I want us to build a powered walking aid that you wear: an exoskeleton that helps at the hips only, for hikers and for older people who walk well but tire on long climbs. Nothing of it should reach the ground. I'm planning on 10,000 a year at a build cost of about 450 euros. It has to suit us as makers of precision moulded and metal parts. We can't lay up carbon fibre or print metal, and I don't want to start.

Each hip should get at least 28 N m for a hard step and 9 N m for as long as the climb lasts. It must follow a jog, so 500 degrees a second with no load. Both hips together should be able to draw 800 W at peak. The leg needs 120 degrees forward and 30 back, and has to swing freely with the power off. Keep the push on the thigh under 130 N, and take a thigh 130 mm across where you hold it. The whole thing should weigh 2.2 kg as worn, battery included. It should fit hips that differ by 50 mm in width, stay under 550 mm wide over the hips at its widest, and fold up for a rucksack.

The battery must swap by hand, charge over USB-C, stay under 100 Wh so that it can fly in the cabin, and last two hours of ordinary walking. People will be out in rain and dust, so IP54. And the wearer must be able to cut the help with one hand.

## Design

**Where the torque goes**

A motor at the hip needs two holds on the wearer, one on the thigh and one on the waist. With 28 N m and a limit of 130 N, the thigh must be held at least 215 mm below the hip. I put the cuff 310 mm below it, and let it slide 10 mm down and 30 mm up, because the machine's hip axis never quite matches the wearer's. The shortest lever is then 280 mm.

The motors could sit on the back and pull cables. On a 35 mm pulley radius, 28 N m means 800 N in the cable, and its friction would drag on the leg with the power off. The width limit leaves room for a flat drum at each hip, so the drives go there: 74 mm across and 42 mm thick. A U-shaped frame joins them behind the back and carries the battery.

**A reducer inside the motor**

A frameless outer-rotor motor, 57 mm over its stator, gives 0.45 N m continuously and 1.43 N m at 28 A. From 14.4 V its no-load speed is 14.4 × 28 / 1.43 = 282 rad/s. At 90% gear efficiency, 9 N m needs a ratio of at least 22.2, and 500 degrees a second allows at most 32. A strain-wave gear of 50:1 would stop at 323 degrees a second. One planetary stage of 5:1 gives under 7 N m.

Two 5:1 stages make 25:1, which gives 32.2 N m peak, 10.1 N m rated and 646 degrees a second. Both use an 18-tooth sun and 27-tooth planets in one 72-tooth ring, module 0.5, so one broached ring serves both. That ring fits the stator's 42 mm bore and is also its hub, so most of the gears' length lies inside the motor.

The second sun carries 1.43 × 5 = 7.15 N m, or 530 N at each of three planets. Over a 10 mm face that is about 1,480 MPa on the flanks, so this sun and all the planets are hobbed from 16MnCr5, case-hardened and ground. Such flanks endure about 1,500, which leaves nothing for uneven sharing between the planets, so their life under hard steps has to be worked out. The slower planets run on needle cages. The lightly loaded first planets run on composite bushes.

One slim crossed roller bearing, 30 x 41 x 5 mm, holds the output. At the shortest lever the cuff pushes with 32.2 / 0.28 = 115 N, 68 mm inboard of the bearing. That is 7.8 N m of tilt, against about 35 that it can bear. A thin rod runs from the output through the hollow rotor shaft to a magnet under the drive board, so the controller reads the true leg angle. No wire has to cross the moving hip.

The housing's neck blends into the drum with an 8 mm radius to spread the torque. Its root still works at an estimated 135 MPa at peak. A380 yields at 160, which is too near for a part that holds the leg. The housing is therefore die-cast under vacuum in AlSi10MnMg and heat-treated to T6, where it yields at 210. Its bearing seat is bored afterwards.

**A frame that must not twist**

If the belt is slack, the back bar takes the hip's torque and the cuff force over the arm's 184 mm as well: 32.2 + 115 × 0.184 = 53 N m of twist. An open channel would make wiring easy. With the crossmember's outline and 1.9 mm wall, though, it would see about 265 MPa of shear at only 28 N m, and 6061-T6 yields in shear near 160. As a closed tube it sees 30 MPa at the full 53 N m, away from its holes. It therefore stays closed, with one 15 mm hole for the cables. The edge of that hole sees about four times as much, 120 MPa of tension, and yields at 276.

A flat oval slide runs in each end, so its own shape stops it turning. It moves 30 mm in 10 mm steps, and a lever with two pegs locks it. At full width 50 mm of it is still in the sleeve.

The arms are 31 x 13 mm tube with a 1.3 mm wall, bent soft and then aged. The 31 mm side stands in the plane of the torque, which gives (32,200 + 115 × 117) / 613 = 74 MPa just below the bend. The bend itself I estimate at 190 MPa with the belt slack, still to be tested. Between slide and arm sits a folding joint of two identical knuckles, a fork and a tongue on each. They have a cable way through the middle, and the torque passes the two bridges beside it. A way 7.6 mm high would let a plug through with a wire on top of it, but would leave bridges of 2.8 mm at an estimated 1,065 MPa. Mine is 5.8 mm high: the supply plug goes through first, and the signal plug follows beside its wires. The bridges are then 3.7 mm high and, with the spigot's wall behind them, 1.4 times as strong, so they see about 760 MPa. I mould the knuckles in 420 stainless powder and harden them to 46 HRC, where it yields near 1,200.

**From the side of the thigh to its front**

The drive is beside the hip, but the push belongs on the front of the thigh, so the blade between them turns through 90 degrees on its way down. A free hinge at its top lets the leg move sideways, and lets the blade fold in for packing.

A blade milled from solid would weigh 2.4 times as much: 240 mm² of section at the root against 100. Two pressed shells, laser-welded along both edges, take its place. Welding softens the sheet along its seams. In 1.2 mm 5052 the twisted part would see an estimated 110 MPa, and soft 5052 yields near 90. The shells are therefore 1.5 mm thick and of 5083, which yields at 125 even when soft. At the root they see 27,000 / 569 = 47 MPa. The twisted part is at least 1.14 times as strong as with the thinner sheet, so I estimate about 97 there, still to be tested.

The hinge lug and leaf are awkward small shapes, needed 20,000 times a year, so they too are moulded in stainless powder. Milling them would eat the budget. The leaf fits either leg, which saves a mould. At the cuff, an acetal slider and a small cast cross let the thigh plate swivel and rock by 20 degrees each way.

**Battery, wires, weather**

Four 21700 cells in series give 14.4 V × 5 Ah = 72 Wh. Eight would exceed the flight limit. The pack slides up into two guides under the back bar and clicks onto a latch. A thick flange on one side means it only goes in one way round.

Each drive's two supply wires and its signal cable run inside slide, arm and neck. The drums are sealed with a ring under the cap, greased felt at the output and a rubber grommet in the neck. The dock is drained instead, and its board varnished.

A button on the right drum has its own wire to the on/off chip. If it had to be held for a second, a faulty drive could throw the wearer in that second. The chip is therefore set to cut both drives at the first press, without any controller, and only a new hold of a second starts them again. There is no brake, so the legs then swing.

**Putting it together**

Each drive is built upward from its output bearing, and the harness goes in through the neck. Crossmember, slides, levers and board go into the dock. The harness plugs pass through knuckles and slides, so an arm with its drive comes off for service once the belt is unclamped from it, the lumbar plate is off, the harness unplugged and two fold pins are out. The lumbar plate closes the dock, then the belt goes on, and the battery slides in last.

**Against the brief**

- Peak torque: met by calculation, 32.2 N m. Sustained torque: 10.1 N m calculated; the drum's heat is to be tested.
- Speed: met, 646 degrees a second, and 538 with the pack down to 12 V.
- Power: missed. It is 2 × 14.4 × 28 = 806 W at nominal voltage, but 672 W at 12 V. It would hold only if the pack kept 14.3 V while it gives 56 A, which is to be tested. The pack allows such bursts for a second. It needs a fifth cell, with a larger case and dock and a charger for 21 V, all still to be worked out. If each cell holds 3 V at 56 A, also to be tested, that gives 2 × 15 × 28 = 840 W, and 90 Wh may still fly.
- Leg range: met, 140 degrees forward and 160 back. A safe end to it is missed, for the hip has no hard stop. Lug and housing need stops just outside 120 and 30 degrees, released only for packing, so that a fault can't force the leg further; a stiffer hip still depends on the cut-off. At 30 mm from the axis a stop takes 32.2 / 0.03 = 1,070 N, and more from a moving leg, so its shape and its release are still to be worked out.
- Free swing: no brake, but the felt seal drags by an estimated 0.2 to 0.5 N m, and the gears and motor add to that; to be tested.
- Thigh push: met, 115 N with the cuff at its highest.
- Thigh size: met, the pads are curved to 130 mm.
- Mass: missed. I estimate about 2.5 kg, because aluminium and stainless steel do what carbon and titanium would do more lightly. The fifth cell adds 70 g, its larger case and dock and the hip stops add more, and I see no cheap way down to 2.2 kg: can you accept that?
- Fit: met, 60 mm of adjustment. Width: met, 430 to 490 mm, and 528 at most with the arms sprung outward.
- Folding: arms and blades fold in; the packed size is to be measured.
- Battery: 72 Wh, hand swap and USB-C met. Two hours allows 36 W on average, or 45 W with five cells; to be tested.
- IP54: to be tested.
- One-hand cut-off: met, at the first press.
- Cost: not costed, so 450 euros isn't shown; the parts have to be priced at 10,000 a year before release. Pressed blades, moulded steel fittings and parts shared by both sides serve it.

Four places need testing first, for a break at any of them can make the wearer fall. By my estimates the housing's neck root works at 135 MPa of the 210 where it yields, the knuckles beside the cable way at 760 of 1,200, the blade's seams at 97 of 125, and the arms' bend at 190 of 276. Those limits are for a single pull, but every step repeats the load. Fatigue at all four, at the crossmember's cable hole and on the gears' flanks must be worked out and then tested, and whatever falls short made thicker or wider. For that I need a service life from you. The model that follows has neither the hip stops nor the fifth cell; they, the pricing, the fatigue sums and these tests hold up its release.

design.py (build123d, millimetres) builds the pieces and their assembly, and ends with product, the parts list, where each made piece names the folder of its shop programs. Its other words: bodies: what moves as one, the first standing still; joins: how the copies of a body hold; joints: a tree, each at 0 in the pose drawn; after: joints that move first; holds_by: the pair that keeps a setting, or hand, or load; flexible: thin and springy; stops: copies that meet at the end of a range; couples: gears, screws, belts and cables; springs: their two ends; cables: drawn only; order: each copy with the way it comes from, and how far; show: about six seconds of the product at work; stands: false if it is held, hung or bolted down; mounted: what a wall, door or bench holds; comes_out: pulls right out; slings: cloth or cord fast to two bodies; bends: pressed aside as the other moves; yearly: how many are made in a year; spec: the ratings, loads, sizes and flows of such a product; aside: pushed off its place meanwhile; drives: what moves each axis; tools: tool points with their payload; tolerances: datums, sizes and fits that matter, by piece. Part 1 of 4:

FILE: design.py
"""Hip assist walking exoskeleton: a back bar with battery, two folding arms, two planetary hip drives, two twisted blades with cuffs, and a belt."""

import functools
import math
from collections import namedtuple

from build123d import *


RIGHT, LEFT = -1, 1  # the sign of y on each side of the wearer
SIDES = {RIGHT: "right", LEFT: "left"}
HIP_HEIGHT = 360  # over the lowest edge of the right cuff
FLEXION = {RIGHT: -11, LEFT: 67}  # the thighs, forward of plumb
DRAFT, SHUT_OFF = 1.0, 3.0  # of moulded walls, and of edges where the mould's halves shut on each other
CORNER_R, ROOT_R = 1.0, 0.5  # in the glass-filled mouldings: between walls, and at the roots of ribs and bosses
PACK_VOLTS, RATED_AMPS, PEAK_AMPS = 14.4, 9, 28  # amps: for each drive

# Hip drive. Z runs outward along the hip axis from the lug's inner face, X up the arm. All inside the drum
WIDTH = 430
DRUM_D, DRUM_T = 74, 42
DRUM_Y = WIDTH / 2 - DRUM_T
LUG_D, LUG_T, LUG_RING_D, LUG_FACE_Z = 48, 2.0, 33, 3.4
NOSE_Z, SEAL_Z, SEAL_ID, SEAL_OD, SEAL_T = 2.4, 3.35, 41.4, 45, 1.5
CONE_Z, RIM_Z, PILOT_D = 13, 30.3, 70.4
OUT_BEARING, OUT_BEARING_Z = (30, 41, 5), 4.4  # slim crossed rollers: bore, outside, width; it bears 35 N m of tilt, and the cuff asks 7
BEARING_NIP, SHIM_BORE, SHIM_T = 0.03, 38.4, 0.2  # shim and spacer are picked for each bearing, so that both its rings are clamped before ring gear and lug seat
TOP_BEARING, TOP_BEARING_Z = (6, 10, 3), 30.4  # MR106
WAVE_WASHER = (8, 9.8, 0.1, 0.6)  # bore, outside, strip, height at work; free it is 1.05 high. It holds the rotor down on the pilot bearing
PILOT_BEARING, PILOT_BEARING_Z = (4, 9, 4), 6.4  # 684
PLANET_BUSH = (4, 5.5, 3)  # ISO 3547; 20 MPa at the peak torque, where it bears 250
FIRST_PIN_HOLE = PLANET_BUSH[0] - 0.015  # the pin that is pressed into it is h6, as the bush asks
NEEDLE_CAGE, NEEDLE_PLAY = (5, 8, 10), 0.02  # K 5 x 8 x 10
MODULE, SUN, PLANET, RING, PLANETS, BACKLASH = 0.5, 18, 27, 72, 3, 0.04
STAGE = 1 + RING / SUN
ORBIT = MODULE * (SUN + PLANET) / 2
RING_Z, RING_TOP, RING_SHOULDER_D, STATOR_FLAT = OUT_BEARING_Z + OUT_BEARING[2] - BEARING_NIP, 27.3, 43.2, 0.5
RING_FLANGE_D, RING_FLANGE_Z, RING_FLANGE_T, RING_FLANGE_FLAT, RING_EARS = 56, 10, 2.5, 21.8, (60, 180, 300)
RING_SCREW_R, RING_SCREW_SPREAD, RING_SCREW_Z, RING_SCREW_HOLE, RING_DOWEL = 25.2, 13, 7.5, 2.7, (3, 6)
PRESS, BEARING_PRESS, SLIP, STATOR_GLUE, REAM, LEAD_IN, BEARING_LIP = 0.03, 0.012, 0.02, 0.06, 0.3, 0.3, 0.9
PIN_PRESS, DOWEL_PRESS, BEARING_SLIP = 0.012, 0.005, 0.008  # for ground pins; for the holes of m6 dowels; for a ring that slides
M6 = {3: 0.005, 5: 0.008}  # the middle of an m6 dowel's oversize, ISO 286: 5 mm ones press by 0.013, and by 0.004 at least
SUN_SPLINE = (SUN, 1 - PRESS, 1.25 + PRESS, BACKLASH + PRESS)  # a sun's teeth, pressed into a hub
CARRIER_TOP, CARRIER_FLANGE_D, SPIGOT_D, SPIGOT_Z = 10.5, 33, 10, 1.3
THRUST_D, THRUST_T, THRUST_BORE, WASHER_BORE, END_PLAY = 34, 0.2, 5.8, 10.4, 0.05  # hard strip lies between every gear's end and a carrier
SECOND_Z = CARRIER_TOP + THRUST_T + 2 * END_PLAY
WASHER_Z = SECOND_Z + NEEDLE_CAGE[2] + END_PLAY
FIRST_CARRIER_D, FIRST_CARRIER_Z, FIRST_CARRIER_T = 33, WASHER_Z + THRUST_T + END_PLAY, 2.5
FIRST_CARRIER_TOP = FIRST_CARRIER_Z + FIRST_CARRIER_T
FIRST_Z = FIRST_CARRIER_TOP + THRUST_T + END_PLAY
SUN_Z = FIRST_Z + 2 * END_PLAY  # the first carrier floats 0.25 between this sun and the output
FIRST_PIN_HEAD, SECOND_PIN = (6.8, 0.5), (5, 20)  # both pins are pressed down to the anvil that their carrier stands on
LUG_SCREWS, LUG_SCREW_R, LUG_SCREW_ANGLE = 6, 11, 40  # one on each side of a planet pin
SUN_BORE, SHAFT_D, SHAFT_BORE, SHAFT_TOP = 4.9, 4.8, 2.5, TOP_BEARING_Z + TOP_BEARING[2]
ROD_D, CUP, CUP_HUB, CUP_GAP, CUP_GRIP = 2, (5.6, 1.4), (3.6, 2.5), 0.25, 0.025  # the magnet's cup and its hub: diameter, height; rod and magnet stretch the acetal by that share
OUTPUT_MAGNET, OUTPUT_MAGNET_Z = (4, 1), 34.3  # 80 mT at the angle sensor, 1 above it
HALL_BOARD, HALL_ARC, HALL_R, HALL_SENSOR = (23, 30.8, 0.8), 27, 29.4, (1.6, 2.9, 1)  # under the ends of the rotor's magnets
STATOR_D, STATOR_BORE, STATOR_Z, STACK, SLOTS, END_TURNS = 57, 42, 15, 10, 24, 2
ROTOR_D, YOKE_D, AIR_GAP, POLES = 62, 59.4, 0.3, 28
BELL_Z, BELL_T, BELL_SPIGOT_Z, BELL_HUB_D, BELL_HUB_Z, SPOKES = 27.8, 1.3, 26.2, 14, (27.5, 30.1), 6
PLATE_Z, PLATE_T, PLATE_BOSS_TOP = 29.6, 1.5, 34.8
PLATE_TOP = PLATE_Z + PLATE_T
PLATE_SCREW, PLATE_SCREW_R, PLATE_SCREW_ANGLES = (1.6, 5, 3, 1.6), 33.2, (40, 140, 220, 320)
SCREW_R, CAP_SCREW_ANGLES, CAP_SCREW_Z, CAP_SCREW_HOLE = 33.4, (62, 180, 298), 12.3, 2.3
CAP_PILOT, CAP_PILOT_ANGLES = (2.2, 1.3), (51, 100, 160, 200, 309)  # posts on the back plate that centre the cap
WIRE_SLOT_R, WIRE_SLOT_W, WIRE_SLOT_ANGLE = 32.1, 4.2, 50
GUARD_R, GUARD_T, GUARD_W, GUARD_Z, GUARD_RIB_Y = 31.4, 0.8, 35, 14.2, 4.6
BOARD_D, BOARD_Z, BOARD_T, BOARD_SCREW_R = 61, 36.8, 1.2, 25.5
SINK_X, SINK, SINK_Z, THERMAL_PAD_T = 17, (14, 30), 34.6, 1.5  # the pedestal under the six MOSFETs, which press the pad by 0.3
CAP_FACE_D, CAP_CHAMFER_Z, CAP_WALL, CAP_BORE, SEAL_REBATE_D = 61, 36.5, 1.8, 70, 72.8
WINDOW_Z, WINDOW_H = 33.6, 3.2
BUTTON_X, BUTTON_L, BUTTON_PROUD, BUTTON_WING, LIGHT_X, LIGHT_L = -13.5, 11, 1.1, 3.6, 3, 13
SWITCH_Y, STEM, STEM_Z, STEM_GAP = -25.4, (6, 3), 34.2, 0.3  # the tip of the switch's plunger, and the button's stem before it
SUPPLY_PADS = [(27.4, -4.2), (28.4, 0), (27.4, 4.2)]  # on the board: minus, the signal cable, plus
MOTOR_PADS = [(20.5, 18.5), (26.2, 9.6), (20.5, -18.5), (25.8, -10.4)]  # three phases and the sensors' cable
MOTOR_LEAD_ANGLES, PHASE_WIRE_D, SENSOR_WIRE_D, LEAD_R = (24, 17, -24, -12), 1.6, 1.4, 33.2

# Arms and back bar. The frame is a U in a plane that slopes up and back from the hips
ARM_SLOPE, ARM_OFFSET = 47, 7
TUBE_W, TUBE_T, TUBE_R, TUBE_WALL = 31, 13, 6, 1.3
GLUE = 0.1
NECK_Z, NECK_END, NECK_SPIGOT = 23.5, 57, 18
NECK_ROWS = [(20, -24, 29.5), (27, -18.5, 25.6), (34, -13.5, 23.6), (42, -9.8, 22.7), (50, -8.6, 22.5), (NECK_END, -8.5, 22.5)]  # along the arm, lower edge, upper edge
NECK_ROOT_R = 8  # the blend that spreads the hip's torque into the drum's wall
CHANNEL, CHANNEL_MOUTH, CHANNEL_START = (22.6, 5.8), (24.6, 7.8), 28  # the cable way in the neck
GROMMET_L, GROMMET_PRESS, WIRE_D, WIRE_PITCH = 20, 0.45, 2.0, 2.1
BAR_S, BAR_HALF, ARM_BEND_R = 184, 92, 67
ARM_Y = DRUM_Y + NECK_Z
KNUCKLE_FLANGE, KNUCKLE_GAP, KNUCKLE_SPIGOT, EAR_T = 2.5, 7, 14, 12.4
EAR_X, FORK_W, CHEEK_W = 10.8, 9.6, 2.2  # a fork on one side and a tongue on the other; two knuckles mesh when one is turned over
FOLD_X = BAR_HALF + KNUCKLE_FLANGE + KNUCKLE_GAP
ARM_START = 2 * FOLD_X - BAR_HALF
FOLD_PIN, FOLD_PIN_HEAD, FOLD_BUSH, FOLD_CLIP, FOLD_RANGE = (5, 12), (8, 1), (5, 7, 5), (4, 9, 0.7), (-5, 45)  # DIN 6799 4
CABLE_WAY = (11.4, 5.8, 1.6)  # through a knuckle: the supply plug passes it first, then the signal plug beside its wires
SLIDE_L, SLIDE_WALL, SLIDE_TRAVEL, SLIDE_STEP, SLIDE_LEAD_IN = 83, 2, 30, 10, 0.5  # 50 stay in the sleeve at full width
SLIDE_PLAY = 0.12  # between the milled slide and the broached sleeve; anodising takes 0.045 of it
SLEEVE_GROWN, SLEEVE_HALF, CABLE_HOLE = 2, 89, 15  # the sleeve stays a closed tube: it carries the hips' torque
STOP_SCREW, STOP_SCREW_X, STOP_GROOVE = (2.5, 3, 5, 2.1), 47, (2.7, 1.2)  # it runs in a blind groove under the slide
BAR_SCREW, BAR_WASHER, BAR_SCREW_X, BAR_SCREW_HOLE = (3, 4, 5.7, 1.65), (3.2, 7, 0, 0.5), (12, 57), 3.2  # they end within the sleeve's wall
LOCK_X, LOCK_L, LOCK_TOP, LOCK_EDGE = 70, 44, 17, 18
LOCK_PIVOT, LOCK_EYE_R, LOCK_EYE_L, LOCK_CHEEK, LOCK_HEEL, LOCK_PIN, LOCK_OPEN = (-23.7, 6.5), 3.2, 11, 3.6, 3.5, (3, 24), 19
PEG_D, PEG_WAY, PEG_HOLE, INDEX_HOLE = 4, 5.2, 4.5, 4.4  # holes in dock, crossmember and slide, on the centre line, where the walls bend least
LOCK_WALL, LOCK_WIRE, LOCK_WIRE_AT = 2, (1.2, 43), (3.7, 12)  # a spring wire across the lever, beside its pegs
CATCH_X, CATCH_W, CATCH_T, CATCH_NOSE, CATCH_PRELOAD = 7, 4, 2.2, 0.65, 0.15  # the wire snaps 0.55 past it: 9 N at the lever's tip

# Dock and battery. X runs to the wearer's right, Y up the back, Z rearward, from the middle of the back bar
BACK_LEAN = 5
BAR_TILT = ARM_SLOPE - BACK_LEAN
BAR_R, BAR_WALL, SHELL = 10.5, 2.0, 1.8
DOCK_BOTTOM, DOCK_FACE, DOCK_SPLIT, DOCK_FRONT, DOCK_CORNER = -79, -6.5, -16, -22, 8
DOCK_SCREWS = [(end * x, y) for end in (-1, 1) for x, y in ((66, -22.5), (56, -70))]
DOCK_BOSS_Z, DOCK_RIB, DOCK_SCREW = -17.4, 1.6, (3, 12, 5.6, 0)
DRAIN_X, DRAIN = 16, (4, 1)  # the dock is drained and its board varnished
MAIN_BOARD, MAIN_BOARD_Y, MAIN_BOARD_Z = (104, 42, 1.6), -39.5, -12.8
MAIN_BOARD_HOLES = [(x, y) for x in (-48, 48) for y in (-17, 17)]
PLUG, PLUG_NOSE, PLUG_POLE, POLE_D, SOCKET_L, PLUG_X, PLUG_Y = (10.2, 5.2, 8), 6, 2.5, 1.9, 9.1, 23.6, -40  # XT30
POLE_BEHIND, SOCKET_TAB = 13.1, (5.5, 3.1, 1)  # XT30PW-M: its poles behind the mouth; its holding tabs aside, behind, and their holes
SIGNAL_SOCKET, SIGNAL_PLUG, SIGNAL_NOSE, SIGNAL_X = (7, 4.2, 4), (5, 3.2, 2.7), 3, 11.5  # JST GH, 3 poles
LOOP_X, LOOP_Y, LOOP_Z, LOOP_R = 36, -11, -17.6, 10  # slack of a harness
BATTERY, BATTERY_Y, BATTERY_Z, BATTERY_EDGE_R = (162, 47, 26.7), -42.5, -6.3, 7
CASE_WALL, LID_T, LID_FLANGE = 1.6, 1.8, (167.8, 40)
CORNER_CHAMFER = 0.6  # the battery's leading edge and the latch's foot clear the dock's rounded corners
KEY_FLANGE_T = 3.2  # the right flange is too thick for the left guide
CELL_D, CELL_L, CELL_ROW, CELL_BAY, CELL_Z = 21.2, 70.2, 10.8, 16, 14.4  # 21700
PACK_BOARD, PACK_BOARD_Z = (156.6, 41.6, 1.2), 2.0
CELL_RING, CELL_CAP = (11, 20, 0.3), (9, 0.4)
TAB_T, TAB_FOOT, TAB_HEIGHT, CELL_TAB_W, CELL_TAB_Y, BRIDGE_TAB_W = 0.3, 4, 15, 7, 9.7, 29
SOCKET, BLADES, BLADE_PITCH, BLADE_SLOT = (13.6, 10, 10), 5, 2.6, (0.9, 4.2)
USB_WINDOW, USB_SHELL, USB_TONGUE, USB_LEG_X = (12.4, 6.4), (9.1, 3.4), 10.8, 4.3  # USB-C receptacle
PORT_CAP, PORT_CAP_SKIRT, PORT_CAP_STRAP = (16, 9.4, 1.2), 1.3, (16, 4)
GUIDE_X, GUIDE_L, GUIDE_W, GUIDE_SCREW_Y, GUIDE_LIP, GUIDE_PLAY = 86.9, 40, 6, 14, (2.4, 1.8), 0.4
GUIDE_FLARE = (8, 2.6)  # the lips open further than the latch lifts the entering battery
LATCH, LATCH_AT, LATCH_Z, LATCH_TRAVEL = (22, 8, 12.9), (-77.6, -70.2), -17, 3.2
THUMB_PAD_W, THUMB_PAD_H = 4.6, 4  # on the latch, beside the battery's way
SPRING_D, SPRING_WIRE, SPRING_FREE, SPRING_COILS = 3.6, 0.4, 18, 11

# Abduction hinge and blade. X runs along the hinge pin, Y inward on the right leg, Z up
HINGE_AHEAD, HINGE_DOWN, HINGE_Z, HINGE_SKEW = 29, 51, 10, 17
HINGE_L, HINGE_D, HINGE_GAP, LEAF_KNUCKLE_L = 33, 9, 4.8, 17
HINGE_PIN, BUSH, BUSH_FLANGE, KNUCKLE_PLAY = (5, 32), (5.05, 6.6, 7.4), (8.8, 0.5), 0.05  # the bushes stand 25 apart, in the lug
ABDUCTION = (-98, 98)  # the blades fold inward for packing
LUG_ARM_T, LUG_BAR_T = 3.0, 8.2
BLADE_TOP, BLADE_END, BLADE_WALL, TANG_L = 9, 294, 1.5, 38
TANG_SCREWS, TANG_SCREW, TANG_SCREW_HOLE = (17, 40), (3, 5, 5.7, 1.65), 3.4  # depths under the pin
TANG_CHANNEL_W, TANG_FLOOR, TANG_BOSS_D, TANG_WINDOW_D = 21, 1.8, 6.4, 13  # the channel leaves the tang's two edges, which bear the torque
BLADE_W, BLADE_T, BLADE_ROOT_W, BLADE_ROOT_T, BLADE_ROOT_SLOPE, BLADE_SWELL = 27, 7, 31, 8.2, 0.36, 1.2
BLADE_STRAIGHT = (48, 228)  # it is straight above and below
BLADE_ROWS = [(74, 25.3, 5, 15), (99, 30.5, 15.5, 35), (133, 32, 31, 58), (161, 26.8, 45, 75), (200, 15.6, 64, 88)]  # down, ahead, inward, twist

# Cuff. Z runs up the thigh, X forward, from the middle of the thigh
CUFF_AHEAD, CUFF_DOWN, CUFF_Y = 26, 310, 112
THIGH_R, PAD_T, THIGH_PLATE_T = 65, 4, 2
PAD_R = THIGH_R + PAD_T
THIGH_PLATE_H, THIGH_PLATE_ANGLE, STRAP_SLOT_Y, STRAP_SLOT = 74, 48, 42.7, (5.6, 41)
ROCK_X, CREST_R, ROOF_ANGLE, RIDGE_L, RIDGE_TOP_W, RIDGE_W = 75, 4.3, 19, 66, 26, 36
RIDGE_GROOVE = (9, 1, 0.45)  # along each slope: aside, wide, deep
TRUNNION_D, TRUNNION_L, HUB_D, STUD_D, SADDLES = 5, 42, 16, 6.2, (-18, -10, 10, 18)
KEY_W, KEY_R = 2.4, 6
CUFF_SWING, CUFF_TRAVEL = 20, (-10, 30)  # the leg may go 6 degrees in and 18 out before the cuff shifts
SLIDER_X, SLIDER_W, SLIDER_L, SLIDER_FLOOR, HOOK_L = 79.5, 22, 58, 2.2, 7
RAIL_X, RAIL_HEAD, RAIL_NECK_W, RAIL_Z, RAIL_SCREW_Z = 81.9, (17, 2), 12.4, -16.5, (-10.5, 39)
BLADE_X = 90  # the middle of the blade's tip
RAIL_STOP_Z = 49
NUT_STRIP = (8, 60, 2.5)
TIP_Z = -20.5
WEB_T, WEB_W, NARROW_WEB_W, PANEL_T = 1.2, 38, 20, 1.0
FRONT_PAD_ANGLE, FRONT_PAD_H, REAR_PAD_ANGLE, REAR_PAD_H, REAR_PAD_END_H = 55, 82, 86, 92, 76
PANEL = [(94, -34), (124, -38), (150, 40), (94, 31)]  # round the thigh, up
PANEL_TACKS, TACK_D = [(99, -27), (120, -30), (141, 31), (99, 25)], 2.5
BUCKLE_ANGLE, BAR_D, LADDER_BARS, HOOK_BARS = 63, 3.2, (-7, 1.5), (-14, 8.5)
TAIL_ANGLE, TAIL_L = 166, 30  # where the free end leaves the pad; let out, the cuff closes on 540 round

# Belt. Outlines are (along the belt from the hip, height over the hip axis)
BELT_T, BELT_Y, BELT_REAR_R, BELT_FRONT_R, BELT_FRONT_X = 4, 163, 70, 118, -2
WING = [(-195, 134), (-160, 134), (-160, 100), (-76, 98), (-56, 68), (-23, 38), (4, 42), (17, 67), (92, 60), (130, 57), (146, 70), (146, 114), (84, 139), (44, 146), (-11, 142), (-130, 157), (-195, 158)]
WING_WINDOW = [(-17, 87), (2, 87), (7, 103), (0, 118), (-17, 136)]
BELT_PANEL = [(43, 70), (91, 65.5), (113, 84), (117, 104), (93, 129.5), (44, 140.5), (35, 140), (68, 115), (69, 102), (64, 88)]
BELT_TAB = [(29, 132), (60, 108), (66, 115), (35, 139)]
BAND_Z, BAND_H, BAND_TAIL = 112.5, 25, 80  # each tail lets out 30 as the frame widens
BAND_WAY, BAND_LOOP, BAND_LOOP_GAP = (26.4, 2), (5.5, 3.5), 7  # a loop on each side of a screw, outside the closed lumbar plate: its opening, and its bar's section
BINDING_W, BINDING_T, KEEPER_T = 5, 0.5, 1
STAY, STAY_AT, KEEPER, KEEPER_AT = (6, 54), (-21.5, 111), (14, 54), 131  # strips across the back band and the front webbing: width, length
FRONT_WEB_Z, FRONT_WEB_START = 88, 119
LUMBAR_PAD, LUMBAR_PAD_Z = (170, 86, 8), 115
PAD_TAPE, PAD_TAPE_Y, PAD_TAPE_Z = (26, 18, 2), 60, 145  # self-adhesive hook and loop
LINK_BASE = [(32, -27), (38, -21), (90, -9), (104, -27), (104, -37), (84, -41), (40, -41), (32, -36)]  # in the drive's frame
LINK_CREST = [(38, -29), (41, -26), (81, -26), (85, -29), (85, -33), (81, -36), (43, -36), (38, -33)]
LINK_H, LINK_POST, LINK_POST_AT, LINK_LIPS = 7.4, (38, 33), (81, -8.2), (5.5, 1.8)  # the lips of its saddle: heights before and behind the arm
LINK_WALL, LINK_ROOF, LINK_RIB, LINK_RIB_X = 2, 3, 2, 74  # the link passes 490 N into the belt
LINK_NUT, LINK_NUT_X, LINK_SCREW_PITCH = (17, 18, 2.5), 86, (10, 11)  # the nut plate in the arm
LINK_PEGS, LINK_PEG_D, WING_SQUEEZE = [(x, -31) for x in (54, 67, 80)], 7, 0.6  # they stand through the wing
LINK_PLATE, LINK_PLATE_SCREW = (42, 16, 2.2), (3, 10, 5.6, 0)  # it clamps the wing to the link
BUCKLE_W, BUCKLE_H, BUCKLE_L, BUCKLE_SOCKET, BUCKLE_SLOT, BUCKLE_BAR, BUCKLE_WALL, BUCKLE_MOUTH = 43.5, 8.5, 63, 41, 4, 4, 1.5, 7.5  # side-release buckle 38

ADD, CUT, KEEP = Mode.ADD, Mode.SUBTRACT, Mode.INTERSECT
CENTRE = [(0, 0)]


# ---------------------------------------------------------------- shared features

def sin(degrees):
    return math.sin(math.radians(degrees))


def cos(degrees):
    return math.cos(math.radians(degrees))


def tan(degrees):
    return math.tan(math.radians(degrees))


def polar(r, angle):
    return r * cos(angle), r * sin(angle)


def round_about(r, angles):
    return [polar(r, a) for a in angles]


def shape(points, plane=Plane.XY, r=0):
    """A polygon on a plane, its corners rounded by r."""
    with BuildSketch(plane) as sketch:
        Polygon(*points, align=None)
        if r:
            fillet(sketch.vertices(), r)
    return sketch.sketch


def oblong(w, h, r=0, plane=Plane.XY, at=CENTRE):
    with BuildSketch(plane) as sketch:
        with Locations(*at):
            RectangleRounded(w, h, r) if r else Rectangle(w, h)
    return sketch.sketch


def level(z):
    return Plane.XY.offset(z)


def turn(*points, mode=ADD):
    """Revolves a half section of (radius, z) about Z, in the open part."""
    revolve(shape(points, Plane.XZ), Axis.Z, mode=mode)


def post(d, z0, z1, spots=CENTRE, draft=0, mode=ADD):
    """A round post at each spot of the open part, d across at z1 and wider by the draft toward z0."""
    wide, tall = d + 2 * abs(z1 - z0) * tan(draft), abs(z1 - z0)
    with Locations(*[(x, y, (z0 + z1) / 2) for x, y in spots]):
        if draft:
            Cone(*((wide / 2, d / 2) if z1 > z0 else (d / 2, wide / 2)), tall, mode=mode)
        else:
            Cylinder(d / 2, tall, mode=mode)


def hole(d, z0, z1, spots=CENTRE, draft=0):
    post(d, z0, z1, spots, draft, CUT)


def lead_in(d, z, spots=CENTRE, plane=Plane.XY):
    """Chamfers the mouths of holes that open upward at z."""
    with Locations(*[plane.location * Pos(x, y, z) for x, y in spots]):
        Cone(d / 2 - LEAD_IN, d / 2 + LEAD_IN, 2 * LEAD_IN, align=(Align.CENTER, Align.CENTER, Align.MAX), mode=CUT)


def cross_hole(d, length, plane):
    """A hole along the plane's normal, centred on its origin."""
    with Locations(plane):
        Cylinder(d / 2, length, mode=CUT)


def edges_but(part, face):
    """All edges of a room except those round its open face."""
    return part.edges() - face.edges()


def roots(part, z):
    """The edges round the ribs and bosses that stand on the floor at z."""
    floor = part.faces().filter_by_position(Axis.Z, z - 0.01, z + 0.01).sort_by(SortBy.AREA)[-1]
    return floor.inner_wires().edges()


def tube_section(plane, less=0.0, at=CENTRE):
    """The arm tube's flat oval, smaller all round by less."""
    return oblong(TUBE_W - 2 * less, TUBE_T - 2 * less, TUBE_R - less, plane, at)


def heel(half, gap, angle):
    """How far past its pin a corner at half must reach to meet a face at gap when the hinge has turned by angle."""
    return (gap - half * sin(abs(angle))) / cos(angle)


def mirrored(part, plane=Plane.XZ):
    with BuildPart() as other:
        add(mirror(part, plane, mode=Mode.PRIVATE))
    return other.part


@functools.cache
def gear_outline(teeth, addendum=1.0, dedendum=1.25, backlash=BACKLASH):
    """Involute teeth of 20 degrees, one of them on +X."""
    pitch = MODULE * teeth / 2
    base, root, tip = pitch * cos(20), pitch - dedendum * MODULE, pitch + addendum * MODULE
    involute = lambda r: math.tan(a := math.acos(min(1, base / r))) - a
    half = lambda r: math.degrees((math.pi * MODULE / 2 - backlash) / (2 * pitch) + involute(pitch) - involute(r))
    foot, step = max(root, base), 360 / teeth
    with BuildSketch() as outline:
        with BuildLine():
            for middle in (k * step for k in range(teeth)):
                for way in (-1, 1):
                    ThreePointArc(*[polar(r, middle + way * half(r)) for r in (foot, (foot + tip) / 2, tip)])
                    if foot > root:
                        Line(*[polar(r, middle + way * half(foot)) for r in (root, foot)])
                Line(polar(tip, middle - half(tip)), polar(tip, middle + half(tip)))
                Line(polar(root, middle + half(foot)), polar(root, middle + step - half(foot)))
        make_face()
    return outline.sketch


def teeth(outline, z0, z1, mode=ADD):
    extrude(Pos(0, 0, z0) * outline, z1 - z0, dir=(0, 0, 1), mode=mode)


Run = namedtuple("Run", "u length start heading radius")


def track(*stations):
    """Straights and arcs, as a taut band lies: from a point (x, y) round circles (x, y, r) to a point. r > 0 turns left."""
    circles = [(Vector(*s[:2]), s[2] if len(s) > 2 else 0) for s in stations]
    runs = []
    for (a, ra), (b, rb) in zip(circles, circles[1:]):
        heading = math.degrees(math.atan2((b - a).Y, (b - a).X) - math.asin((rb - ra) / (b - a).length))
        left = Vector(*polar(1, heading + 90))
        if runs:
            last = runs[-1]
            swept = (math.copysign(1, ra) * (heading - last.heading)) % 360
            runs.append(Run(last.u + last.length, abs(ra) * math.radians(swept), along(runs, last.u + last.length), last.heading, ra))
        runs.append(Run(runs[-1].u + runs[-1].length if runs else 0, (b - left * rb - a + left * ra).length, a - left * ra, heading, 0))
    return runs


def heading_at(runs, u):
    run = next((r for r in runs if u <= r.u + r.length), runs[-1])
    return run, run.heading + (math.degrees((u - run.u) / run.radius) if run.radius else 0)


def along(runs, u, aside=0.0):
    """The point u along a track, and aside to its left."""
    run, heading = heading_at(runs, u)
    if run.radius:
        return run.start + Vector(*polar(run.radius, run.heading + 90)) + Vector(*polar(aside - run.radius, heading + 90))
    return run.start + Vector(*polar(u - run.u, heading)) + Vector(*polar(aside, heading + 90))


def track_length(runs):
    return runs[-1].u + runs[-1].length


def track_edges(runs, aside=0.0):
    spots = lambda run: [along(runs, run.u + run.length * f, aside) for f in (0, 0.5, 1)]
    return [Edge.make_three_point_arc(*spots(run)) if run.radius else Edge.make_line(*spots(run)[::2]) for run in runs]


def band(runs, thickness, z0, z1):
    """Webbing of even width along a track."""
    ends = [Edge.make_line(along(runs, u, -thickness / 2), along(runs, u, thickness / 2)) for u in (0, track_length(runs))]
    rim = Wire([*track_edges(runs, -thickness / 2), *ends, *track_edges(runs, thickness / 2)])
    return Solid.extrude(Face(rim).translate((0, 0, z0)), (0, 0, z1 - z0))


def wrapped(runs, thickness, pattern):
    """A flat pattern, X along the track and Y up, laid on that track."""
    face, box = pattern.face(), pattern.bounding_box()
    solid = band(runs, thickness, box.min.Y - 10, box.max.Y + 10)
    area = 0
    for wire, sign in ((face.outer_wire(), 1), *((wire, -1) for wire in face.inner_wires())):
        knife, area = [], area + sign * Face(wire).area
        for edge in wire.edges():
            count = max(24 if edge.is_closed else 4, int(edge.length / 5))
            spots = [edge.position_at(k / count) for k in range(count + 1)]
            rails = [Edge.make_spline([along(runs, p.X, aside) + Vector(0, 0, p.Y) for p in spots], parameters=list(range(count + 1))) for aside in (-thickness, thickness)]
            knife.append(Face.make_surface_from_curves(*rails))
        solid = min(ShapeList(solid.split(Shell(knife), Keep.ALL)).solids(), key=lambda s: abs(s.volume - area * thickness))
    return solid


def enclosed(runs):
    """The face inside a track whose ends are joined."""
    return Face(Wire([*track_edges(runs), Edge.make_line(along(runs, track_length(runs)), along(runs, 0))]))


# ---------------------------------------------------------------- hip drive

PLANET_ANGLES = [k * 360 / PLANETS for k in range(PLANETS)]
PLANET_SPOTS = round_about(ORBIT, PLANET_ANGLES)
LUG_SCREW_SPOTS = round_about(LUG_SCREW_R, [a + way * LUG_SCREW_ANGLE for a in PLANET_ANGLES for way in (-1, 1)])
RING_SCREW_SPOTS = round_about(RING_SCREW_R, [a + way * RING_SCREW_SPREAD for a in RING_EARS for way in (-1, 1)])
RING_DOWEL_SPOTS, RING_DOWEL_Z = round_about(RING_SCREW_R, RING_EARS), RING_FLANGE_Z + RING_FLANGE_T - RING_DOWEL[1]
PLATE_SCREW_SPOTS = round_about(PLATE_SCREW_R, PLATE_SCREW_ANGLES)
CAP_SCREW_SPOTS = round_about(SCREW_R, CAP_SCREW_ANGLES)
BOARD_SCREW_SPOTS = round_about(BOARD_SCREW_R, CAP_SCREW_ANGLES)
PLATE_SCREW_DEPTH, CAST_STOCK, RING_LAND_D = 5.5, 0.3, RING_FLANGE_D + 0.8
OUT_SEAT_D, SHIM_Z = OUT_BEARING[1] - BEARING_PRESS, OUT_BEARING_Z - SHIM_T
DRUM_WALL = [(34.5, CONE_Z), (PILOT_D / 2 - CAST_STOCK, RIM_Z + 1)]  # its inside


def neck_plane(x):
    return Plane(origin=(x, -ARM_OFFSET, NECK_Z), x_dir=(0, 1, 0), z_dir=(1, 0, 0))


def neck_channel(x, less=0.0):
    """The cable way's section at x; it widens toward the spigot's end."""
    f = (x - DRUM_D / 2) / (NECK_END + NECK_SPIGOT - DRUM_D / 2)
    w, h = (a + (b - a) * f - 2 * less for a, b in zip(CHANNEL, CHANNEL_MOUTH))
    return oblong(w, h, h / 2 - 0.4, neck_plane(x))


def housing_room():
    """The drum's inside as it is cast, less the screw bosses on its wall and the pads under the ring gear's ears."""
    floor = RING_FLANGE_Z + CAST_STOCK
    with BuildPart() as room:
        turn((23, 7), (26.6, 7), *DRUM_WALL, (0, RIM_Z + 1), (0, floor), (22.6, floor))
        for angle in RING_EARS:
            extrude(Rot(0, 0, angle) * oblong(12, 19, 2, level(floor), [(RING_SCREW_R, 0)]), -4, taper=-4, mode=CUT)
        post(4.6, CONE_Z - 2, PLATE_Z + 0.3, round_about(SCREW_R + 0.5, PLATE_SCREW_ANGLES + CAP_SCREW_ANGLES), DRAFT, CUT)
        post(6.6, 7, CAP_SCREW_Z + 1.5, CAP_SCREW_SPOTS, 3, CUT)
    return room.part


@functools.cache
def housing_casting():
    r, run = DRUM_D / 2, 2 * (NECK_Z - CONE_Z)
    with BuildPart() as casting:
        turn((0, NECK_Z - run), (r - 0.6, NECK_Z - run), (r, NECK_Z), (r - 0.6, NECK_Z + run), (0, NECK_Z + run))  # the drum's side, cut to height once the neck is blended into it
        loft([oblong(hi - lo, TUBE_T, TUBE_R, neck_plane(x), [(ARM_OFFSET - (hi + lo) / 2, 0)]) for x, lo, hi in NECK_ROWS])
        fillet(casting.edges(Select.NEW), NECK_ROOT_R)
        post(2 * DRUM_D, CONE_Z, RIM_Z + 0.4, mode=KEEP)
        turn((0, NOSE_Z), (SEAL_ID / 2 - 0.4, NOSE_Z), (SEAL_ID / 2 - 0.2, SEAL_Z), (LUG_D / 2 + 0.3, SEAL_Z), (r - 1, CONE_Z - 1.6), (r - 0.3, CONE_Z), (0, CONE_Z))
        extrude(tube_section(neck_plane(NECK_END), TUBE_WALL + GLUE), NECK_SPIGOT - 1)
        extrude(tube_section(neck_plane(NECK_END + NECK_SPIGOT - 1), TUBE_WALL + GLUE), 1, taper=25)  # lead-in
        add(housing_room(), mode=CUT)
        loft([neck_channel(x) for x in (CHANNEL_START, NECK_END + NECK_SPIGOT)], mode=CUT)
        lip, seat = OUT_BEARING[1] / 2 - 1.3, OUT_BEARING[1] / 2 - 0.4
        turn((0, 0), (lip - 0.1, 0), (lip, SHIM_Z + CAST_STOCK), (seat - 0.3, SHIM_Z + CAST_STOCK), (seat, RING_FLANGE_Z + 1), (0, RING_FLANGE_Z + 1), mode=CUT)
        hole(4.9, 3, RING_SCREW_Z, RING_SCREW_SPOTS, 2)
        hole(4.6, 5, CAP_SCREW_Z, CAP_SCREW_SPOTS, 2)
    return casting.part


@functools.cache
def make_right_housing():
    with BuildPart() as housing:
        add(housing_casting())
        lip, seat, land = OUT_BEARING[1] / 2 - BEARING_LIP, OUT_SEAT_D / 2, RING_LAND_D / 2
        # the bearing's seat, which also centres the ring gear; the land for its flange; the back plate's pilot and the rim
        turn((0, 0), (lip, 0), (lip, SHIM_Z), (seat, SHIM_Z), (seat, RING_FLANGE_Z - LEAD_IN), (seat + LEAD_IN, RING_FLANGE_Z), (land, RING_FLANGE_Z), (land, PLATE_Z),
             (PILOT_D / 2, PLATE_Z), (PILOT_D / 2, RIM_Z), (DRUM_D / 2 + NECK_ROOT_R, RIM_Z), (DRUM_D / 2 + NECK_ROOT_R, DRUM_T), (0, DRUM_T), mode=CUT)
        hole(PLATE_SCREW[0], PLATE_Z - PLATE_SCREW_DEPTH, RIM_Z, PLATE_SCREW_SPOTS)
        hole(CAP_SCREW_HOLE, CAP_SCREW_Z, RIM_Z, CAP_SCREW_SPOTS)
        hole(RING_SCREW_HOLE, RING_SCREW_Z, RING_FLANGE_Z, RING_SCREW_SPOTS)
        hole(RING_DOWEL[0] - 0.2, RING_DOWEL_Z - 0.5, RING_FLANGE_Z, RING_DOWEL_SPOTS)
        hole(RING_DOWEL[0] - DOWEL_PRESS, RING_DOWEL_Z, RING_FLANGE_Z, RING_DOWEL_SPOTS)
        lead_in(RING_DOWEL[0], RING_FLANGE_Z, RING_DOWEL_SPOTS)
    return housing.part


def make_left_housing():
    return mirrored(make_right_housing())


def make_wire_guard():
    """A wall between the leads and the rotor. Its ends stand on the drum's taper and are glued to its side; two ribs part the harness from the motor's leads."""
    top, ends = PLATE_Z - 0.05, [(DRUM_D / 2, way * (GUARD_W / 2 - GUARD_T)) for way in (-1, 1)]
    with BuildPart() as guard:
        extrude(oblong(DRUM_D / 2, 2 * GUARD_T, 0, level(CONE_Z), ends), top - CONE_Z)
        extrude(oblong(DRUM_D / 2, GUARD_T, 0, level(GUARD_Z), [(DRUM_D / 2, way * GUARD_RIB_Y) for way in (-1, 1)]), top - GUARD_Z)
        post(2 * (GUARD_R + GUARD_T), GUARD_Z, top)
        hole(2 * GUARD_R, CONE_Z, top)
        turn((0, CONE_Z), *[(r - 0.05, z) for r, z in DRUM_WALL], (0, DRUM_WALL[1][1]), mode=KEEP)
        extrude(oblong(DRUM_D / 2, GUARD_W, 0, level(CONE_Z), [(DRUM_D / 2, 0)]), top - CONE_Z, mode=KEEP)
    return guard.part


def wire_slot():
    with BuildSketch(level(PLATE_Z - 1)) as slot:
        SlotArc(Edge.make_circle(WIRE_SLOT_R, start_angle=-WIRE_SLOT_ANGLE / 2, end_angle=WIRE_SLOT_ANGLE / 2), WIRE_SLOT_W)
    return slot.sketch


PLATE_D, PLATE_BORE, PLATE_SEAT_D, PLATE_SEAT_TOP = PILOT_D - 0.04, WAVE_WASHER[0], TOP_BEARING[1] + BEARING_SLIP, SHAFT_TOP + WAVE_WASHER[3]


def back_plate_casting(stock=0.0):
    r, seat, top = PLATE_D / 2 + stock, PLATE_SEAT_D / 2 - stock, PLATE_SEAT_TOP - stock
    lean = stock / 3
    with BuildPart() as plate:
        turn((r, PLATE_Z), (r, PLATE_TOP), (9.6, PLATE_TOP), (8.6, PLATE_TOP + 1.1), (6.9, PLATE_TOP + 1.1), (6.7, PLATE_BOSS_TOP), (PLATE_BORE / 2, PLATE_BOSS_TOP), (PLATE_BORE / 2, top),
             (seat - lean, top), (seat, TOP_BEARING_Z + 0.4), (seat + 0.3, TOP_BEARING_Z + 0.1), (BELL_HUB_D / 2 + 0.6, TOP_BEARING_Z + 0.1), (BELL_HUB_D / 2 + 1.2, PLATE_Z))
        extrude(oblong(SINK[0], SINK[1], 2, level(SINK_Z), [(SINK_X, 0)]), PLATE_TOP - SINK_Z, taper=-3)
        extrude(oblong(SINK[0] - 2.6, SINK[1] - 2.6, 1, level(PLATE_Z), [(SINK_X, 0)]), SINK_Z - PLATE_T - PLATE_Z, taper=4, mode=CUT)
        post(4.6, PLATE_TOP, BOARD_Z, BOARD_SCREW_SPOTS, 2)
        post(CAP_PILOT[0] - 0.3, PLATE_TOP, PLATE_TOP + CAP_PILOT[1], round_about((CAP_BORE - CAP_PILOT[0]) / 2 - 0.05, CAP_PILOT_ANGLES), 6)
        extrude(wire_slot(), PLATE_T + 2, mode=CUT)
    return plate.part


def make_back_plate():
    with BuildPart() as plate:
        add(back_plate_casting())
        hole(PLATE_SCREW[0] + 0.2, PLATE_Z, PLATE_TOP, PLATE_SCREW_SPOTS)
        hole(CAP_SCREW_HOLE, PLATE_Z, PLATE_TOP, CAP_SCREW_SPOTS)
        hole(2, PLATE_Z, BOARD_Z, BOARD_SCREW_SPOTS)
    return plate.part


def cap_window(x, length, grow=0.0):
    """The outline of the button or the light bar, seen from outside the rim."""
    return oblong(length + 2 * grow, WINDOW_H + 2 * grow, 1.2 + grow, Plane.XZ.offset(20), [(x, WINDOW_Z)])


def cap_room(less=0.0):
    """The cap's inside, or with less, a surface within its wall."""
    r, top = CAP_BORE / 2 + less, DRUM_T - CAP_WALL + less
    return (0, RIM_Z - 1), (r, RIM_Z - 1), (r, PLATE_TOP), (r - 0.15, CAP_CHAMFER_Z - 0.9 + less / 2), (CAP_FACE_D / 2 - 0.7 + less / 2, top), (0, top)


@functools.cache
def make_left_cap():
    r = DRUM_D / 2
    with BuildPart() as cap:
        turn((0, RIM_Z), (r, RIM_Z), (r - 0.15, CAP_CHAMFER_Z - 0.3), (r - 0.6, CAP_CHAMFER_Z - 0.3), (r - 0.6, CAP_CHAMFER_Z + 0.2), (CAP_FACE_D / 2 + 0.4, DRUM_T - 0.4), (CAP_FACE_D / 2, DRUM_T - 0.4), (CAP_FACE_D / 2 - 0.2, DRUM_T), (0, DRUM_T))
        with BuildPart(mode=CUT):
            turn(*cap_room())
            post(4.6, DRUM_T, PLATE_TOP, CAP_SCREW_SPOTS, DRAFT, CUT)
        hole(SEAL_REBATE_D, RIM_Z, PLATE_TOP)
        hole(1.8, PLATE_TOP, DRUM_T - 4, CAP_SCREW_SPOTS)
    return cap.part


def make_right_cap():
    with BuildPart() as cap:
        add(make_left_cap())
        for x, length in ((BUTTON_X, BUTTON_L), (LIGHT_X, LIGHT_L)):
            extrude(cap_window(x, length), 20, mode=CUT)
    return cap.part


def window_insert(x, length, play, proud=0.0, wing=0.0):
    """A pad in a window of the cap, with a flange behind the wall that is longer by a wing at each end."""
    inner, outer = CAP_BORE / 2 - 0.15, DRUM_D / 2 + proud
    with BuildPart() as insert:
        for outline, r0, r1 in ((cap_window(x, length + 2 * wing, 0.35), inner - 1, inner), (cap_window(x, length, -play), inner, outer)):
            with BuildPart():
                extrude(outline, 20)
                turn((r0, RIM_Z), (r1, RIM_Z), (r1, DRUM_T), (r0, DRUM_T), mode=KEEP)
    return insert.part


def make_button():
    """The tips of its wings are glued to the cap; they spring it back, and its flange closes the window."""
    with BuildPart() as button:
        with BuildPart():
            extrude(oblong(*STEM, 0.5, Plane.XZ.offset(STEM_GAP - SWITCH_Y), [(BUTTON_X, STEM_Z)]), 10)
            post(CAP_BORE - 1.5, RIM_Z, DRUM_T, mode=KEEP)
        add(window_insert(BUTTON_X, BUTTON_L, 0.15, BUTTON_PROUD, BUTTON_WING))
    return button.part


def make_light_guide():
    with BuildPart() as guide:
        add(window_insert(LIGHT_X, LIGHT_L, 0.1))
    return guide.part


BELL_SPIGOT_D, BELL_CORE_D = YOKE_D - 0.04, 7


def bell_casting(stock=0.0):
    r, web, core = BELL_SPIGOT_D / 2 + stock, BELL_Z + BELL_T, BELL_CORE_D / 2
    with BuildPart() as bell:
        turn((core, BELL_HUB_Z[0]), (BELL_HUB_D / 2, BELL_HUB_Z[0]), (BELL_HUB_D / 2 + 0.5, BELL_Z), (YOKE_D / 2 - 1.7, BELL_Z), (YOKE_D / 2 - 1.5, BELL_SPIGOT_Z), (r - 0.3, BELL_SPIGOT_Z), (r, BELL_SPIGOT_Z + 0.3),
             (r, BELL_Z), (ROTOR_D / 2, BELL_Z), (ROTOR_D / 2, web), (BELL_HUB_D / 2 + 0.4, web), (BELL_HUB_D / 2 - 0.2, BELL_HUB_Z[1]), (core, BELL_HUB_Z[1]))
        with BuildSketch(level(BELL_SPIGOT_Z)) as windows:
            Circle(25.5)
            Circle(11.5, mode=CUT)
            with PolarLocations(20, SPOKES):
                Rectangle(20, 6, mode=CUT)
            fillet(windows.vertices(), 1.5)
        extrude(amount=5, mode=CUT)
    return bell.part


def make_rotor_bell():
    with BuildPart() as bell:
        add(bell_casting())
        teeth(gear_outline(*SUN_SPLINE), *BELL_HUB_Z, CUT)
    return bell.part


SHOULDER_D, TAIL_TOP = TOP_BEARING[0] + 1.2, PILOT_BEARING_Z + PILOT_BEARING[2]
TAIL_D = PILOT_BEARING[0] - 0.012  # f5
CUP_Z = SHAFT_TOP + CUP_GAP
HUB_ROOM = (CUP_HUB[0] + 2 * CUP_GAP, CUP_Z - CUP_HUB[1] - CUP_GAP)  # in the shaft's top: diameter, floor


def make_rotor_shaft():
    """Its shoulders lie against the inner rings of both bearings. Its tail slides into the pilot bearing, which the wave washer keeps it down on."""
    tail, body, seat, shoulder = TAIL_D / 2, SHAFT_D / 2, TOP_BEARING[0] / 2, SHOULDER_D / 2
    with BuildPart() as shaft:
        turn((0, PILOT_BEARING_Z), (tail - 0.3, PILOT_BEARING_Z), (tail, PILOT_BEARING_Z + 0.3), (tail, TAIL_TOP), (body, TAIL_TOP), (body, SUN_Z), (shoulder, SUN_Z), (shoulder, TOP_BEARING_Z),
             (seat, TOP_BEARING_Z), (seat, SHAFT_TOP - 0.2), (seat - 0.2, SHAFT_TOP), (0, SHAFT_TOP))
        teeth(gear_outline(SUN), SUN_Z, BELL_HUB_Z[1])
        hole(SHAFT_BORE, PILOT_BEARING_Z, SHAFT_TOP)
        hole(*HUB_ROOM, SHAFT_TOP)
    return shaft.part


SECOND_SUN = (SUN, SUN_BORE, SECOND_Z, FIRST_CARRIER_TOP)
FIRST_PLANET = (PLANET, PLANET_BUSH[1], 0, PLANET_BUSH[2])

SECOND_PLANET = (PLANET, NEEDLE_CAGE[1] + NEEDLE_PLAY, 0, NEEDLE_CAGE[2])


def gear(count, bore, z0, z1):
    with BuildPart() as wheel:
        teeth(gear_outline(count), z0, z1)
        hole(bore, z0, z1)
        chamfer(wheel.edges().filter_by(lambda e: e.is_closed).sort_by(Axis.Z)[-1], 0.2)
    return wheel.part


def make_second_sun():
    return gear(*SECOND_SUN)


def make_first_planet():
    return gear(*FIRST_PLANET)


def make_second_planet():
    return gear(*SECOND_PLANET)


RING_GAPS = (RING, 1.25, 1.0, -BACKLASH)
RING_HUB_D, RING_SPIGOT_D, RING_FLATS = STATOR_BORE - STATOR_GLUE, OUT_SEAT_D - SLIP, [a + 180 for a in RING_EARS]


def make_ring_gear():
    """It is also the stator's hub, with a flat that keys it. Its three ears are screwed and dowelled to the housing, and its spigot clamps the output bearing."""
    hub, spigot, shoulder, rim, top = RING_HUB_D / 2, RING_SPIGOT_D / 2, RING_SHOULDER_D / 2, RING_FLANGE_D / 2, RING_FLANGE_Z + RING_FLANGE_T
    with BuildPart() as ring:
        turn((0, RING_Z), (spigot, RING_Z), (spigot, RING_FLANGE_Z), (rim, RING_FLANGE_Z), (rim, top), (shoulder, top), (shoulder, STATOR_Z), (hub, STATOR_Z), (hub, RING_TOP - LEAD_IN), (hub - LEAD_IN, RING_TOP), (0, RING_TOP))
        for angle in RING_FLATS:
            extrude(Rot(0, 0, angle) * oblong(20, RING_FLANGE_D, 0, level(RING_FLANGE_Z), [(RING_FLANGE_FLAT + 10, 0)]), RING_FLANGE_T, mode=CUT)
        extrude(oblong(4, RING_FLANGE_D, 0, level(STATOR_Z), [(hub - STATOR_FLAT + 2, 0)]), RING_TOP - STATOR_Z, mode=CUT)
        hole(2.5, RING_FLANGE_Z, top, RING_SCREW_SPOTS)
        hole(RING_DOWEL[0] + SLIP, RING_FLANGE_Z, top, RING_DOWEL_SPOTS)
        lead_in(RING_DOWEL[0], -RING_FLANGE_Z, [(x, -y) for x, y in RING_DOWEL_SPOTS], Plane.XY.rotated((180, 0, 0)))
        teeth(gear_outline(*RING_GAPS), RING_Z, RING_TOP, CUT)
    return ring.part


def first_carrier_outline():
    with BuildSketch() as outline:
        Circle(FIRST_CARRIER_D / 2)
        with PolarLocations(FIRST_CARRIER_D / 2 + 5, PLANETS, 180 / PLANETS):
            Circle(10, mode=CUT)
        fillet(outline.vertices(), 1.5)
        add(gear_outline(*SUN_SPLINE), mode=CUT)
    return outline.sketch


def make_first_carrier():
    with BuildPart() as carrier:
        teeth(first_carrier_outline(), FIRST_CARRIER_Z, FIRST_CARRIER_TOP)
        hole(FIRST_PIN_HOLE, FIRST_CARRIER_Z, FIRST_CARRIER_TOP, PLANET_SPOTS)
        lead_in(FIRST_PIN_HOLE, FIRST_CARRIER_TOP, PLANET_SPOTS)
    return carrier.part


FIRST_PIN_D, FIRST_PIN_L = FIRST_PIN_HOLE + PIN_PRESS, FIRST_Z + PLANET_BUSH[2] + END_PLAY - FIRST_CARRIER_Z


def first_pin_section(stock=0.0):
    r, rim, top = FIRST_PIN_D / 2 + stock, FIRST_PIN_HEAD[0] / 2, FIRST_PIN_L + FIRST_PIN_HEAD[1]
    return (0, 0), (r - 0.25, 0), (r, LEAD_IN), (r, FIRST_PIN_L), (rim, FIRST_PIN_L), (rim, top - 0.2), (rim - 0.2, top), (0, top)


def make_first_planet_pin():
    """Its head keeps the planet on."""
    with BuildPart() as pin:
        turn(*first_pin_section())
    return pin.part


RELIEF_D, RELIEF_Z, SPIGOT_PLAY = 7, PILOT_BEARING_Z - 0.5, 0.04
OUT_JOURNAL_D = OUT_BEARING[0] - SLIP  # the pressed pins swell it to size at three places


def make_output_carrier():
    r, face, seat = OUT_JOURNAL_D / 2, LUG_FACE_Z, (PILOT_BEARING[1] - BEARING_PRESS) / 2
    spigot = (SPIGOT_D - SPIGOT_PLAY) / 2
    with BuildPart() as carrier:
        turn((0, SPIGOT_Z), (spigot - LEAD_IN, SPIGOT_Z), (spigot, SPIGOT_Z + LEAD_IN), (spigot, face), (r - LEAD_IN, face), (r, face + LEAD_IN), (r, RING_Z), (CARRIER_FLANGE_D / 2, RING_Z), (CARRIER_FLANGE_D / 2, CARRIER_TOP),
             (seat + 0.2, CARRIER_TOP), (seat, CARRIER_TOP - 0.2), (seat, PILOT_BEARING_Z), (RELIEF_D / 2, PILOT_BEARING_Z), (RELIEF_D / 2, RELIEF_Z), (0, RELIEF_Z))
        hole(ROD_D, 0, CARRIER_TOP)
        lead_in(ROD_D, RELIEF_Z)
        hole(SECOND_PIN[0] - DOWEL_PRESS, 0, CARRIER_TOP, PLANET_SPOTS)
        lead_in(SECOND_PIN[0], CARRIER_TOP, PLANET_SPOTS)
        hole(3, 0, CARRIER_TOP, LUG_SCREW_SPOTS)
    return carrier.part


ROD_CHAMFER = 0.2


def make_encoder_rod():
    """It is pressed in flush with the output carrier's spigot, in a seat that is reamed in one chucking with the pilot bearing's."""
    with BuildPart() as rod:
        post(ROD_D + PIN_PRESS, SPIGOT_Z, OUTPUT_MAGNET_Z)
        chamfer(rod.edges().filter_by(GeomType.CIRCLE), ROD_CHAMFER)
    return rod.part


def make_magnet_cup():
    """It is pushed onto the rod until the magnet meets the rod's end, and pulls off to free the rotor."""
    with BuildPart() as cup:
        post(CUP[0], CUP_Z, CUP_Z + CUP[1])
        post(CUP_HUB[0], CUP_Z - CUP_HUB[1], CUP_Z)
        hole(ROD_D * (1 - CUP_GRIP), CUP_Z - CUP_HUB[1], OUTPUT_MAGNET_Z)
        hole(OUTPUT_MAGNET[0] * (1 - CUP_GRIP), OUTPUT_MAGNET_Z, CUP_Z + CUP[1])
    return cup.part


def plain_ring(bore, outside, z0, z1):
    with BuildPart() as ring:
        post(outside, z0, z1)
        hole(bore, z0, z1)
    return ring.part


SPACER = (OUT_BEARING[0] + 0.1, LUG_RING_D, LUG_FACE_Z, OUT_BEARING_Z)  # the lug clamps the inner ring through it; lengths from 1 to 1.1, in steps of 0.02


def make_bearing_spacer():
    return plain_ring(*SPACER)


def make_bearing_shim():
    """It lies under the outer ring; thicknesses from 0.2 to 0.3, in steps of 0.025."""
    return plain_ring(SHIM_BORE, OUT_BEARING[1] - 0.15, SHIM_Z, OUT_BEARING_Z)


def make_thrust_plate():
    """It serves both carriers, whose pins key it; on the first it is turned half a pitch."""
    with BuildPart() as plate:
        add(plain_ring(THRUST_BORE, THRUST_D, 0, THRUST_T))
        hole(SECOND_PIN[0] + 0.1, 0, THRUST_T, PLANET_SPOTS)
        hole(PLANET_BUSH[0] + 0.1, 0, THRUST_T, round_about(ORBIT, [a + 180 / PLANETS for a in PLANET_ANGLES]))
    return plate.part


def make_thrust_washer():
    return plain_ring(WASHER_BORE, THRUST_D, WASHER_Z, WASHER_Z + THRUST_T)  # between the second planets and the first carrier


def make_output_seal():
    return plain_ring(SEAL_ID, SEAL_OD, SEAL_Z - SEAL_T, SEAL_Z)  # greased felt, pressed 0.15 by the lug


LUG_SLOPE = [(LUG_D / 2 + 0.2, LUG_T), (HINGE_DOWN - HINGE_GAP - 3, HINGE_Z + LUG_BAR_T / 2 - 3)]  # the arm's outer face: down, outward
LUG_PIN = Plane(origin=(HINGE_AHEAD, -HINGE_DOWN, HINGE_Z), z_dir=(1, 0, 0))
DRIVE_PIN_HOLE = SECOND_PIN[0] + 0.05  # the planet pins reach into the lug and drive it
DRIVE_PIN_DRILL, DRIVE_PIN_STOP = SECOND_PIN[0] - 0.1, (3.6, 0.65)  # each hole ends in the drill's cone, which keeps the pin in: the opening left, and the height of the cone's rim
LUG_POSITION, CARRIER_POSITION = 0.04, 0.03  # the zones that their holes lie in


def lug_moulding():
    """X runs along the hinge pin and Y up, from the hip axis."""
    (d0, z0), (d1, z1) = LUG_SLOPE
    face, half, rear, front = HINGE_DOWN - HINGE_GAP, LUG_BAR_T / 2, HINGE_AHEAD - HINGE_L / 2, HINGE_AHEAD + HINGE_L / 2
    side_view = Plane(origin=(-30, 0, 0), x_dir=(0, 1, 0), z_dir=(1, 0, 0))
    with BuildPart() as lug:
        with BuildPart():  # the arm, cranked outward under the drum's taper
            extrude(shape([(0, 0), (-d0 - 3, 0), (-face + 1, HINGE_Z - half), (-face, HINGE_Z - half), (-face, HINGE_Z + half), (-face + 1.5, HINGE_Z + half), (-d1, z1), (-d0, z0), (0, z0)], side_view), 90)
            extrude(shape([(-14, -19), (rear, -face), (front, -face), (LUG_D / 2 - 2, -4), (0, -4)]), 16, mode=KEEP)
        post(LUG_D, 0, LUG_T)
        post(LUG_RING_D, LUG_T, LUG_FACE_Z)
        with BuildSketch(side_view) as eye:  # knuckles
            with Locations((-HINGE_DOWN, HINGE_Z)):
                Circle(HINGE_D / 2)
            with Locations((HINGE_GAP / 2 - HINGE_DOWN, HINGE_Z)):
                Rectangle(HINGE_GAP, LUG_BAR_T)
        wide = (HINGE_L - LEAF_KNUCKLE_L) / 2 - KNUCKLE_PLAY - BUSH_FLANGE[1]
        for x in (rear, front - wide):
            extrude(Pos(x + 30, 0, 0) * eye.sketch, wide)
        cross_hole(BUSH[1] - REAM, HINGE_L, LUG_PIN)
        hole(SPIGOT_D - REAM, 0, LUG_FACE_Z)
        hole(5, 0, HINGE_Z, [polar(SCREW_R, -ARM_SLOPE - HINGE_SKEW - FLEXION[RIGHT])])  # a driver reaches the cap's screws through it
        hole(SECOND_PIN[0] - REAM, LUG_T / 2, LUG_FACE_Z, PLANET_SPOTS)
        hole(DRIVE_PIN_STOP[0], 0, LUG_FACE_Z, PLANET_SPOTS)
        with Locations(*[Plane(origin=spot, z_dir=(0, 0, -1)) for spot in LUG_SCREW_SPOTS]):
            CounterSinkHole(1.65, 3.4, LUG_FACE_Z, 90)  # ISO 10642 M3
    return lug.part


@functools.cache
def make_right_lug():
    with BuildPart() as lug:
        add(lug_moulding())
        cross_hole(BUSH[1], HINGE_L, LUG_PIN)
        hole(SPIGOT_D, 0, LUG_FACE_Z)
        hole(DRIVE_PIN_HOLE, DRIVE_PIN_STOP[1], LUG_FACE_Z, PLANET_SPOTS)
        hole(DRIVE_PIN_STOP[0], DRIVE_PIN_STOP[1], DRIVE_PIN_STOP[1] - (DRIVE_PIN_DRILL - DRIVE_PIN_STOP[0]) / 2 / tan(59), PLANET_SPOTS, 59)
        lead_in(SECOND_PIN[0], LUG_FACE_Z, PLANET_SPOTS)
    return lug.part


def make_left_lug():
    return mirrored(make_right_lug())


def make_drive_board():
    with BuildPart() as board:
        post(BOARD_D, 0, BOARD_T)
        hole(2.2, 0, BOARD_T, BOARD_SCREW_SPOTS)
        extrude(oblong(STEM[0] + 4, 10, 1, at=[(BUTTON_X - 0.5, 5 - SWITCH_Y)]), BOARD_T, mode=CUT)  # the button's stem passes here as the cap goes on
    return board.part


def make_thermal_pad():
    with BuildPart() as pad:
        extrude(oblong(SINK[0] - 1, SINK[1] - 1, 1.5), THERMAL_PAD_T)
    return pad.part


GROMMET_X, GROMMET_HOLES = NECK_END + NECK_SPIGOT - GROMMET_L, [(k * 1.7 * WIRE_D, 0) for k in (-1, 0, 1)]
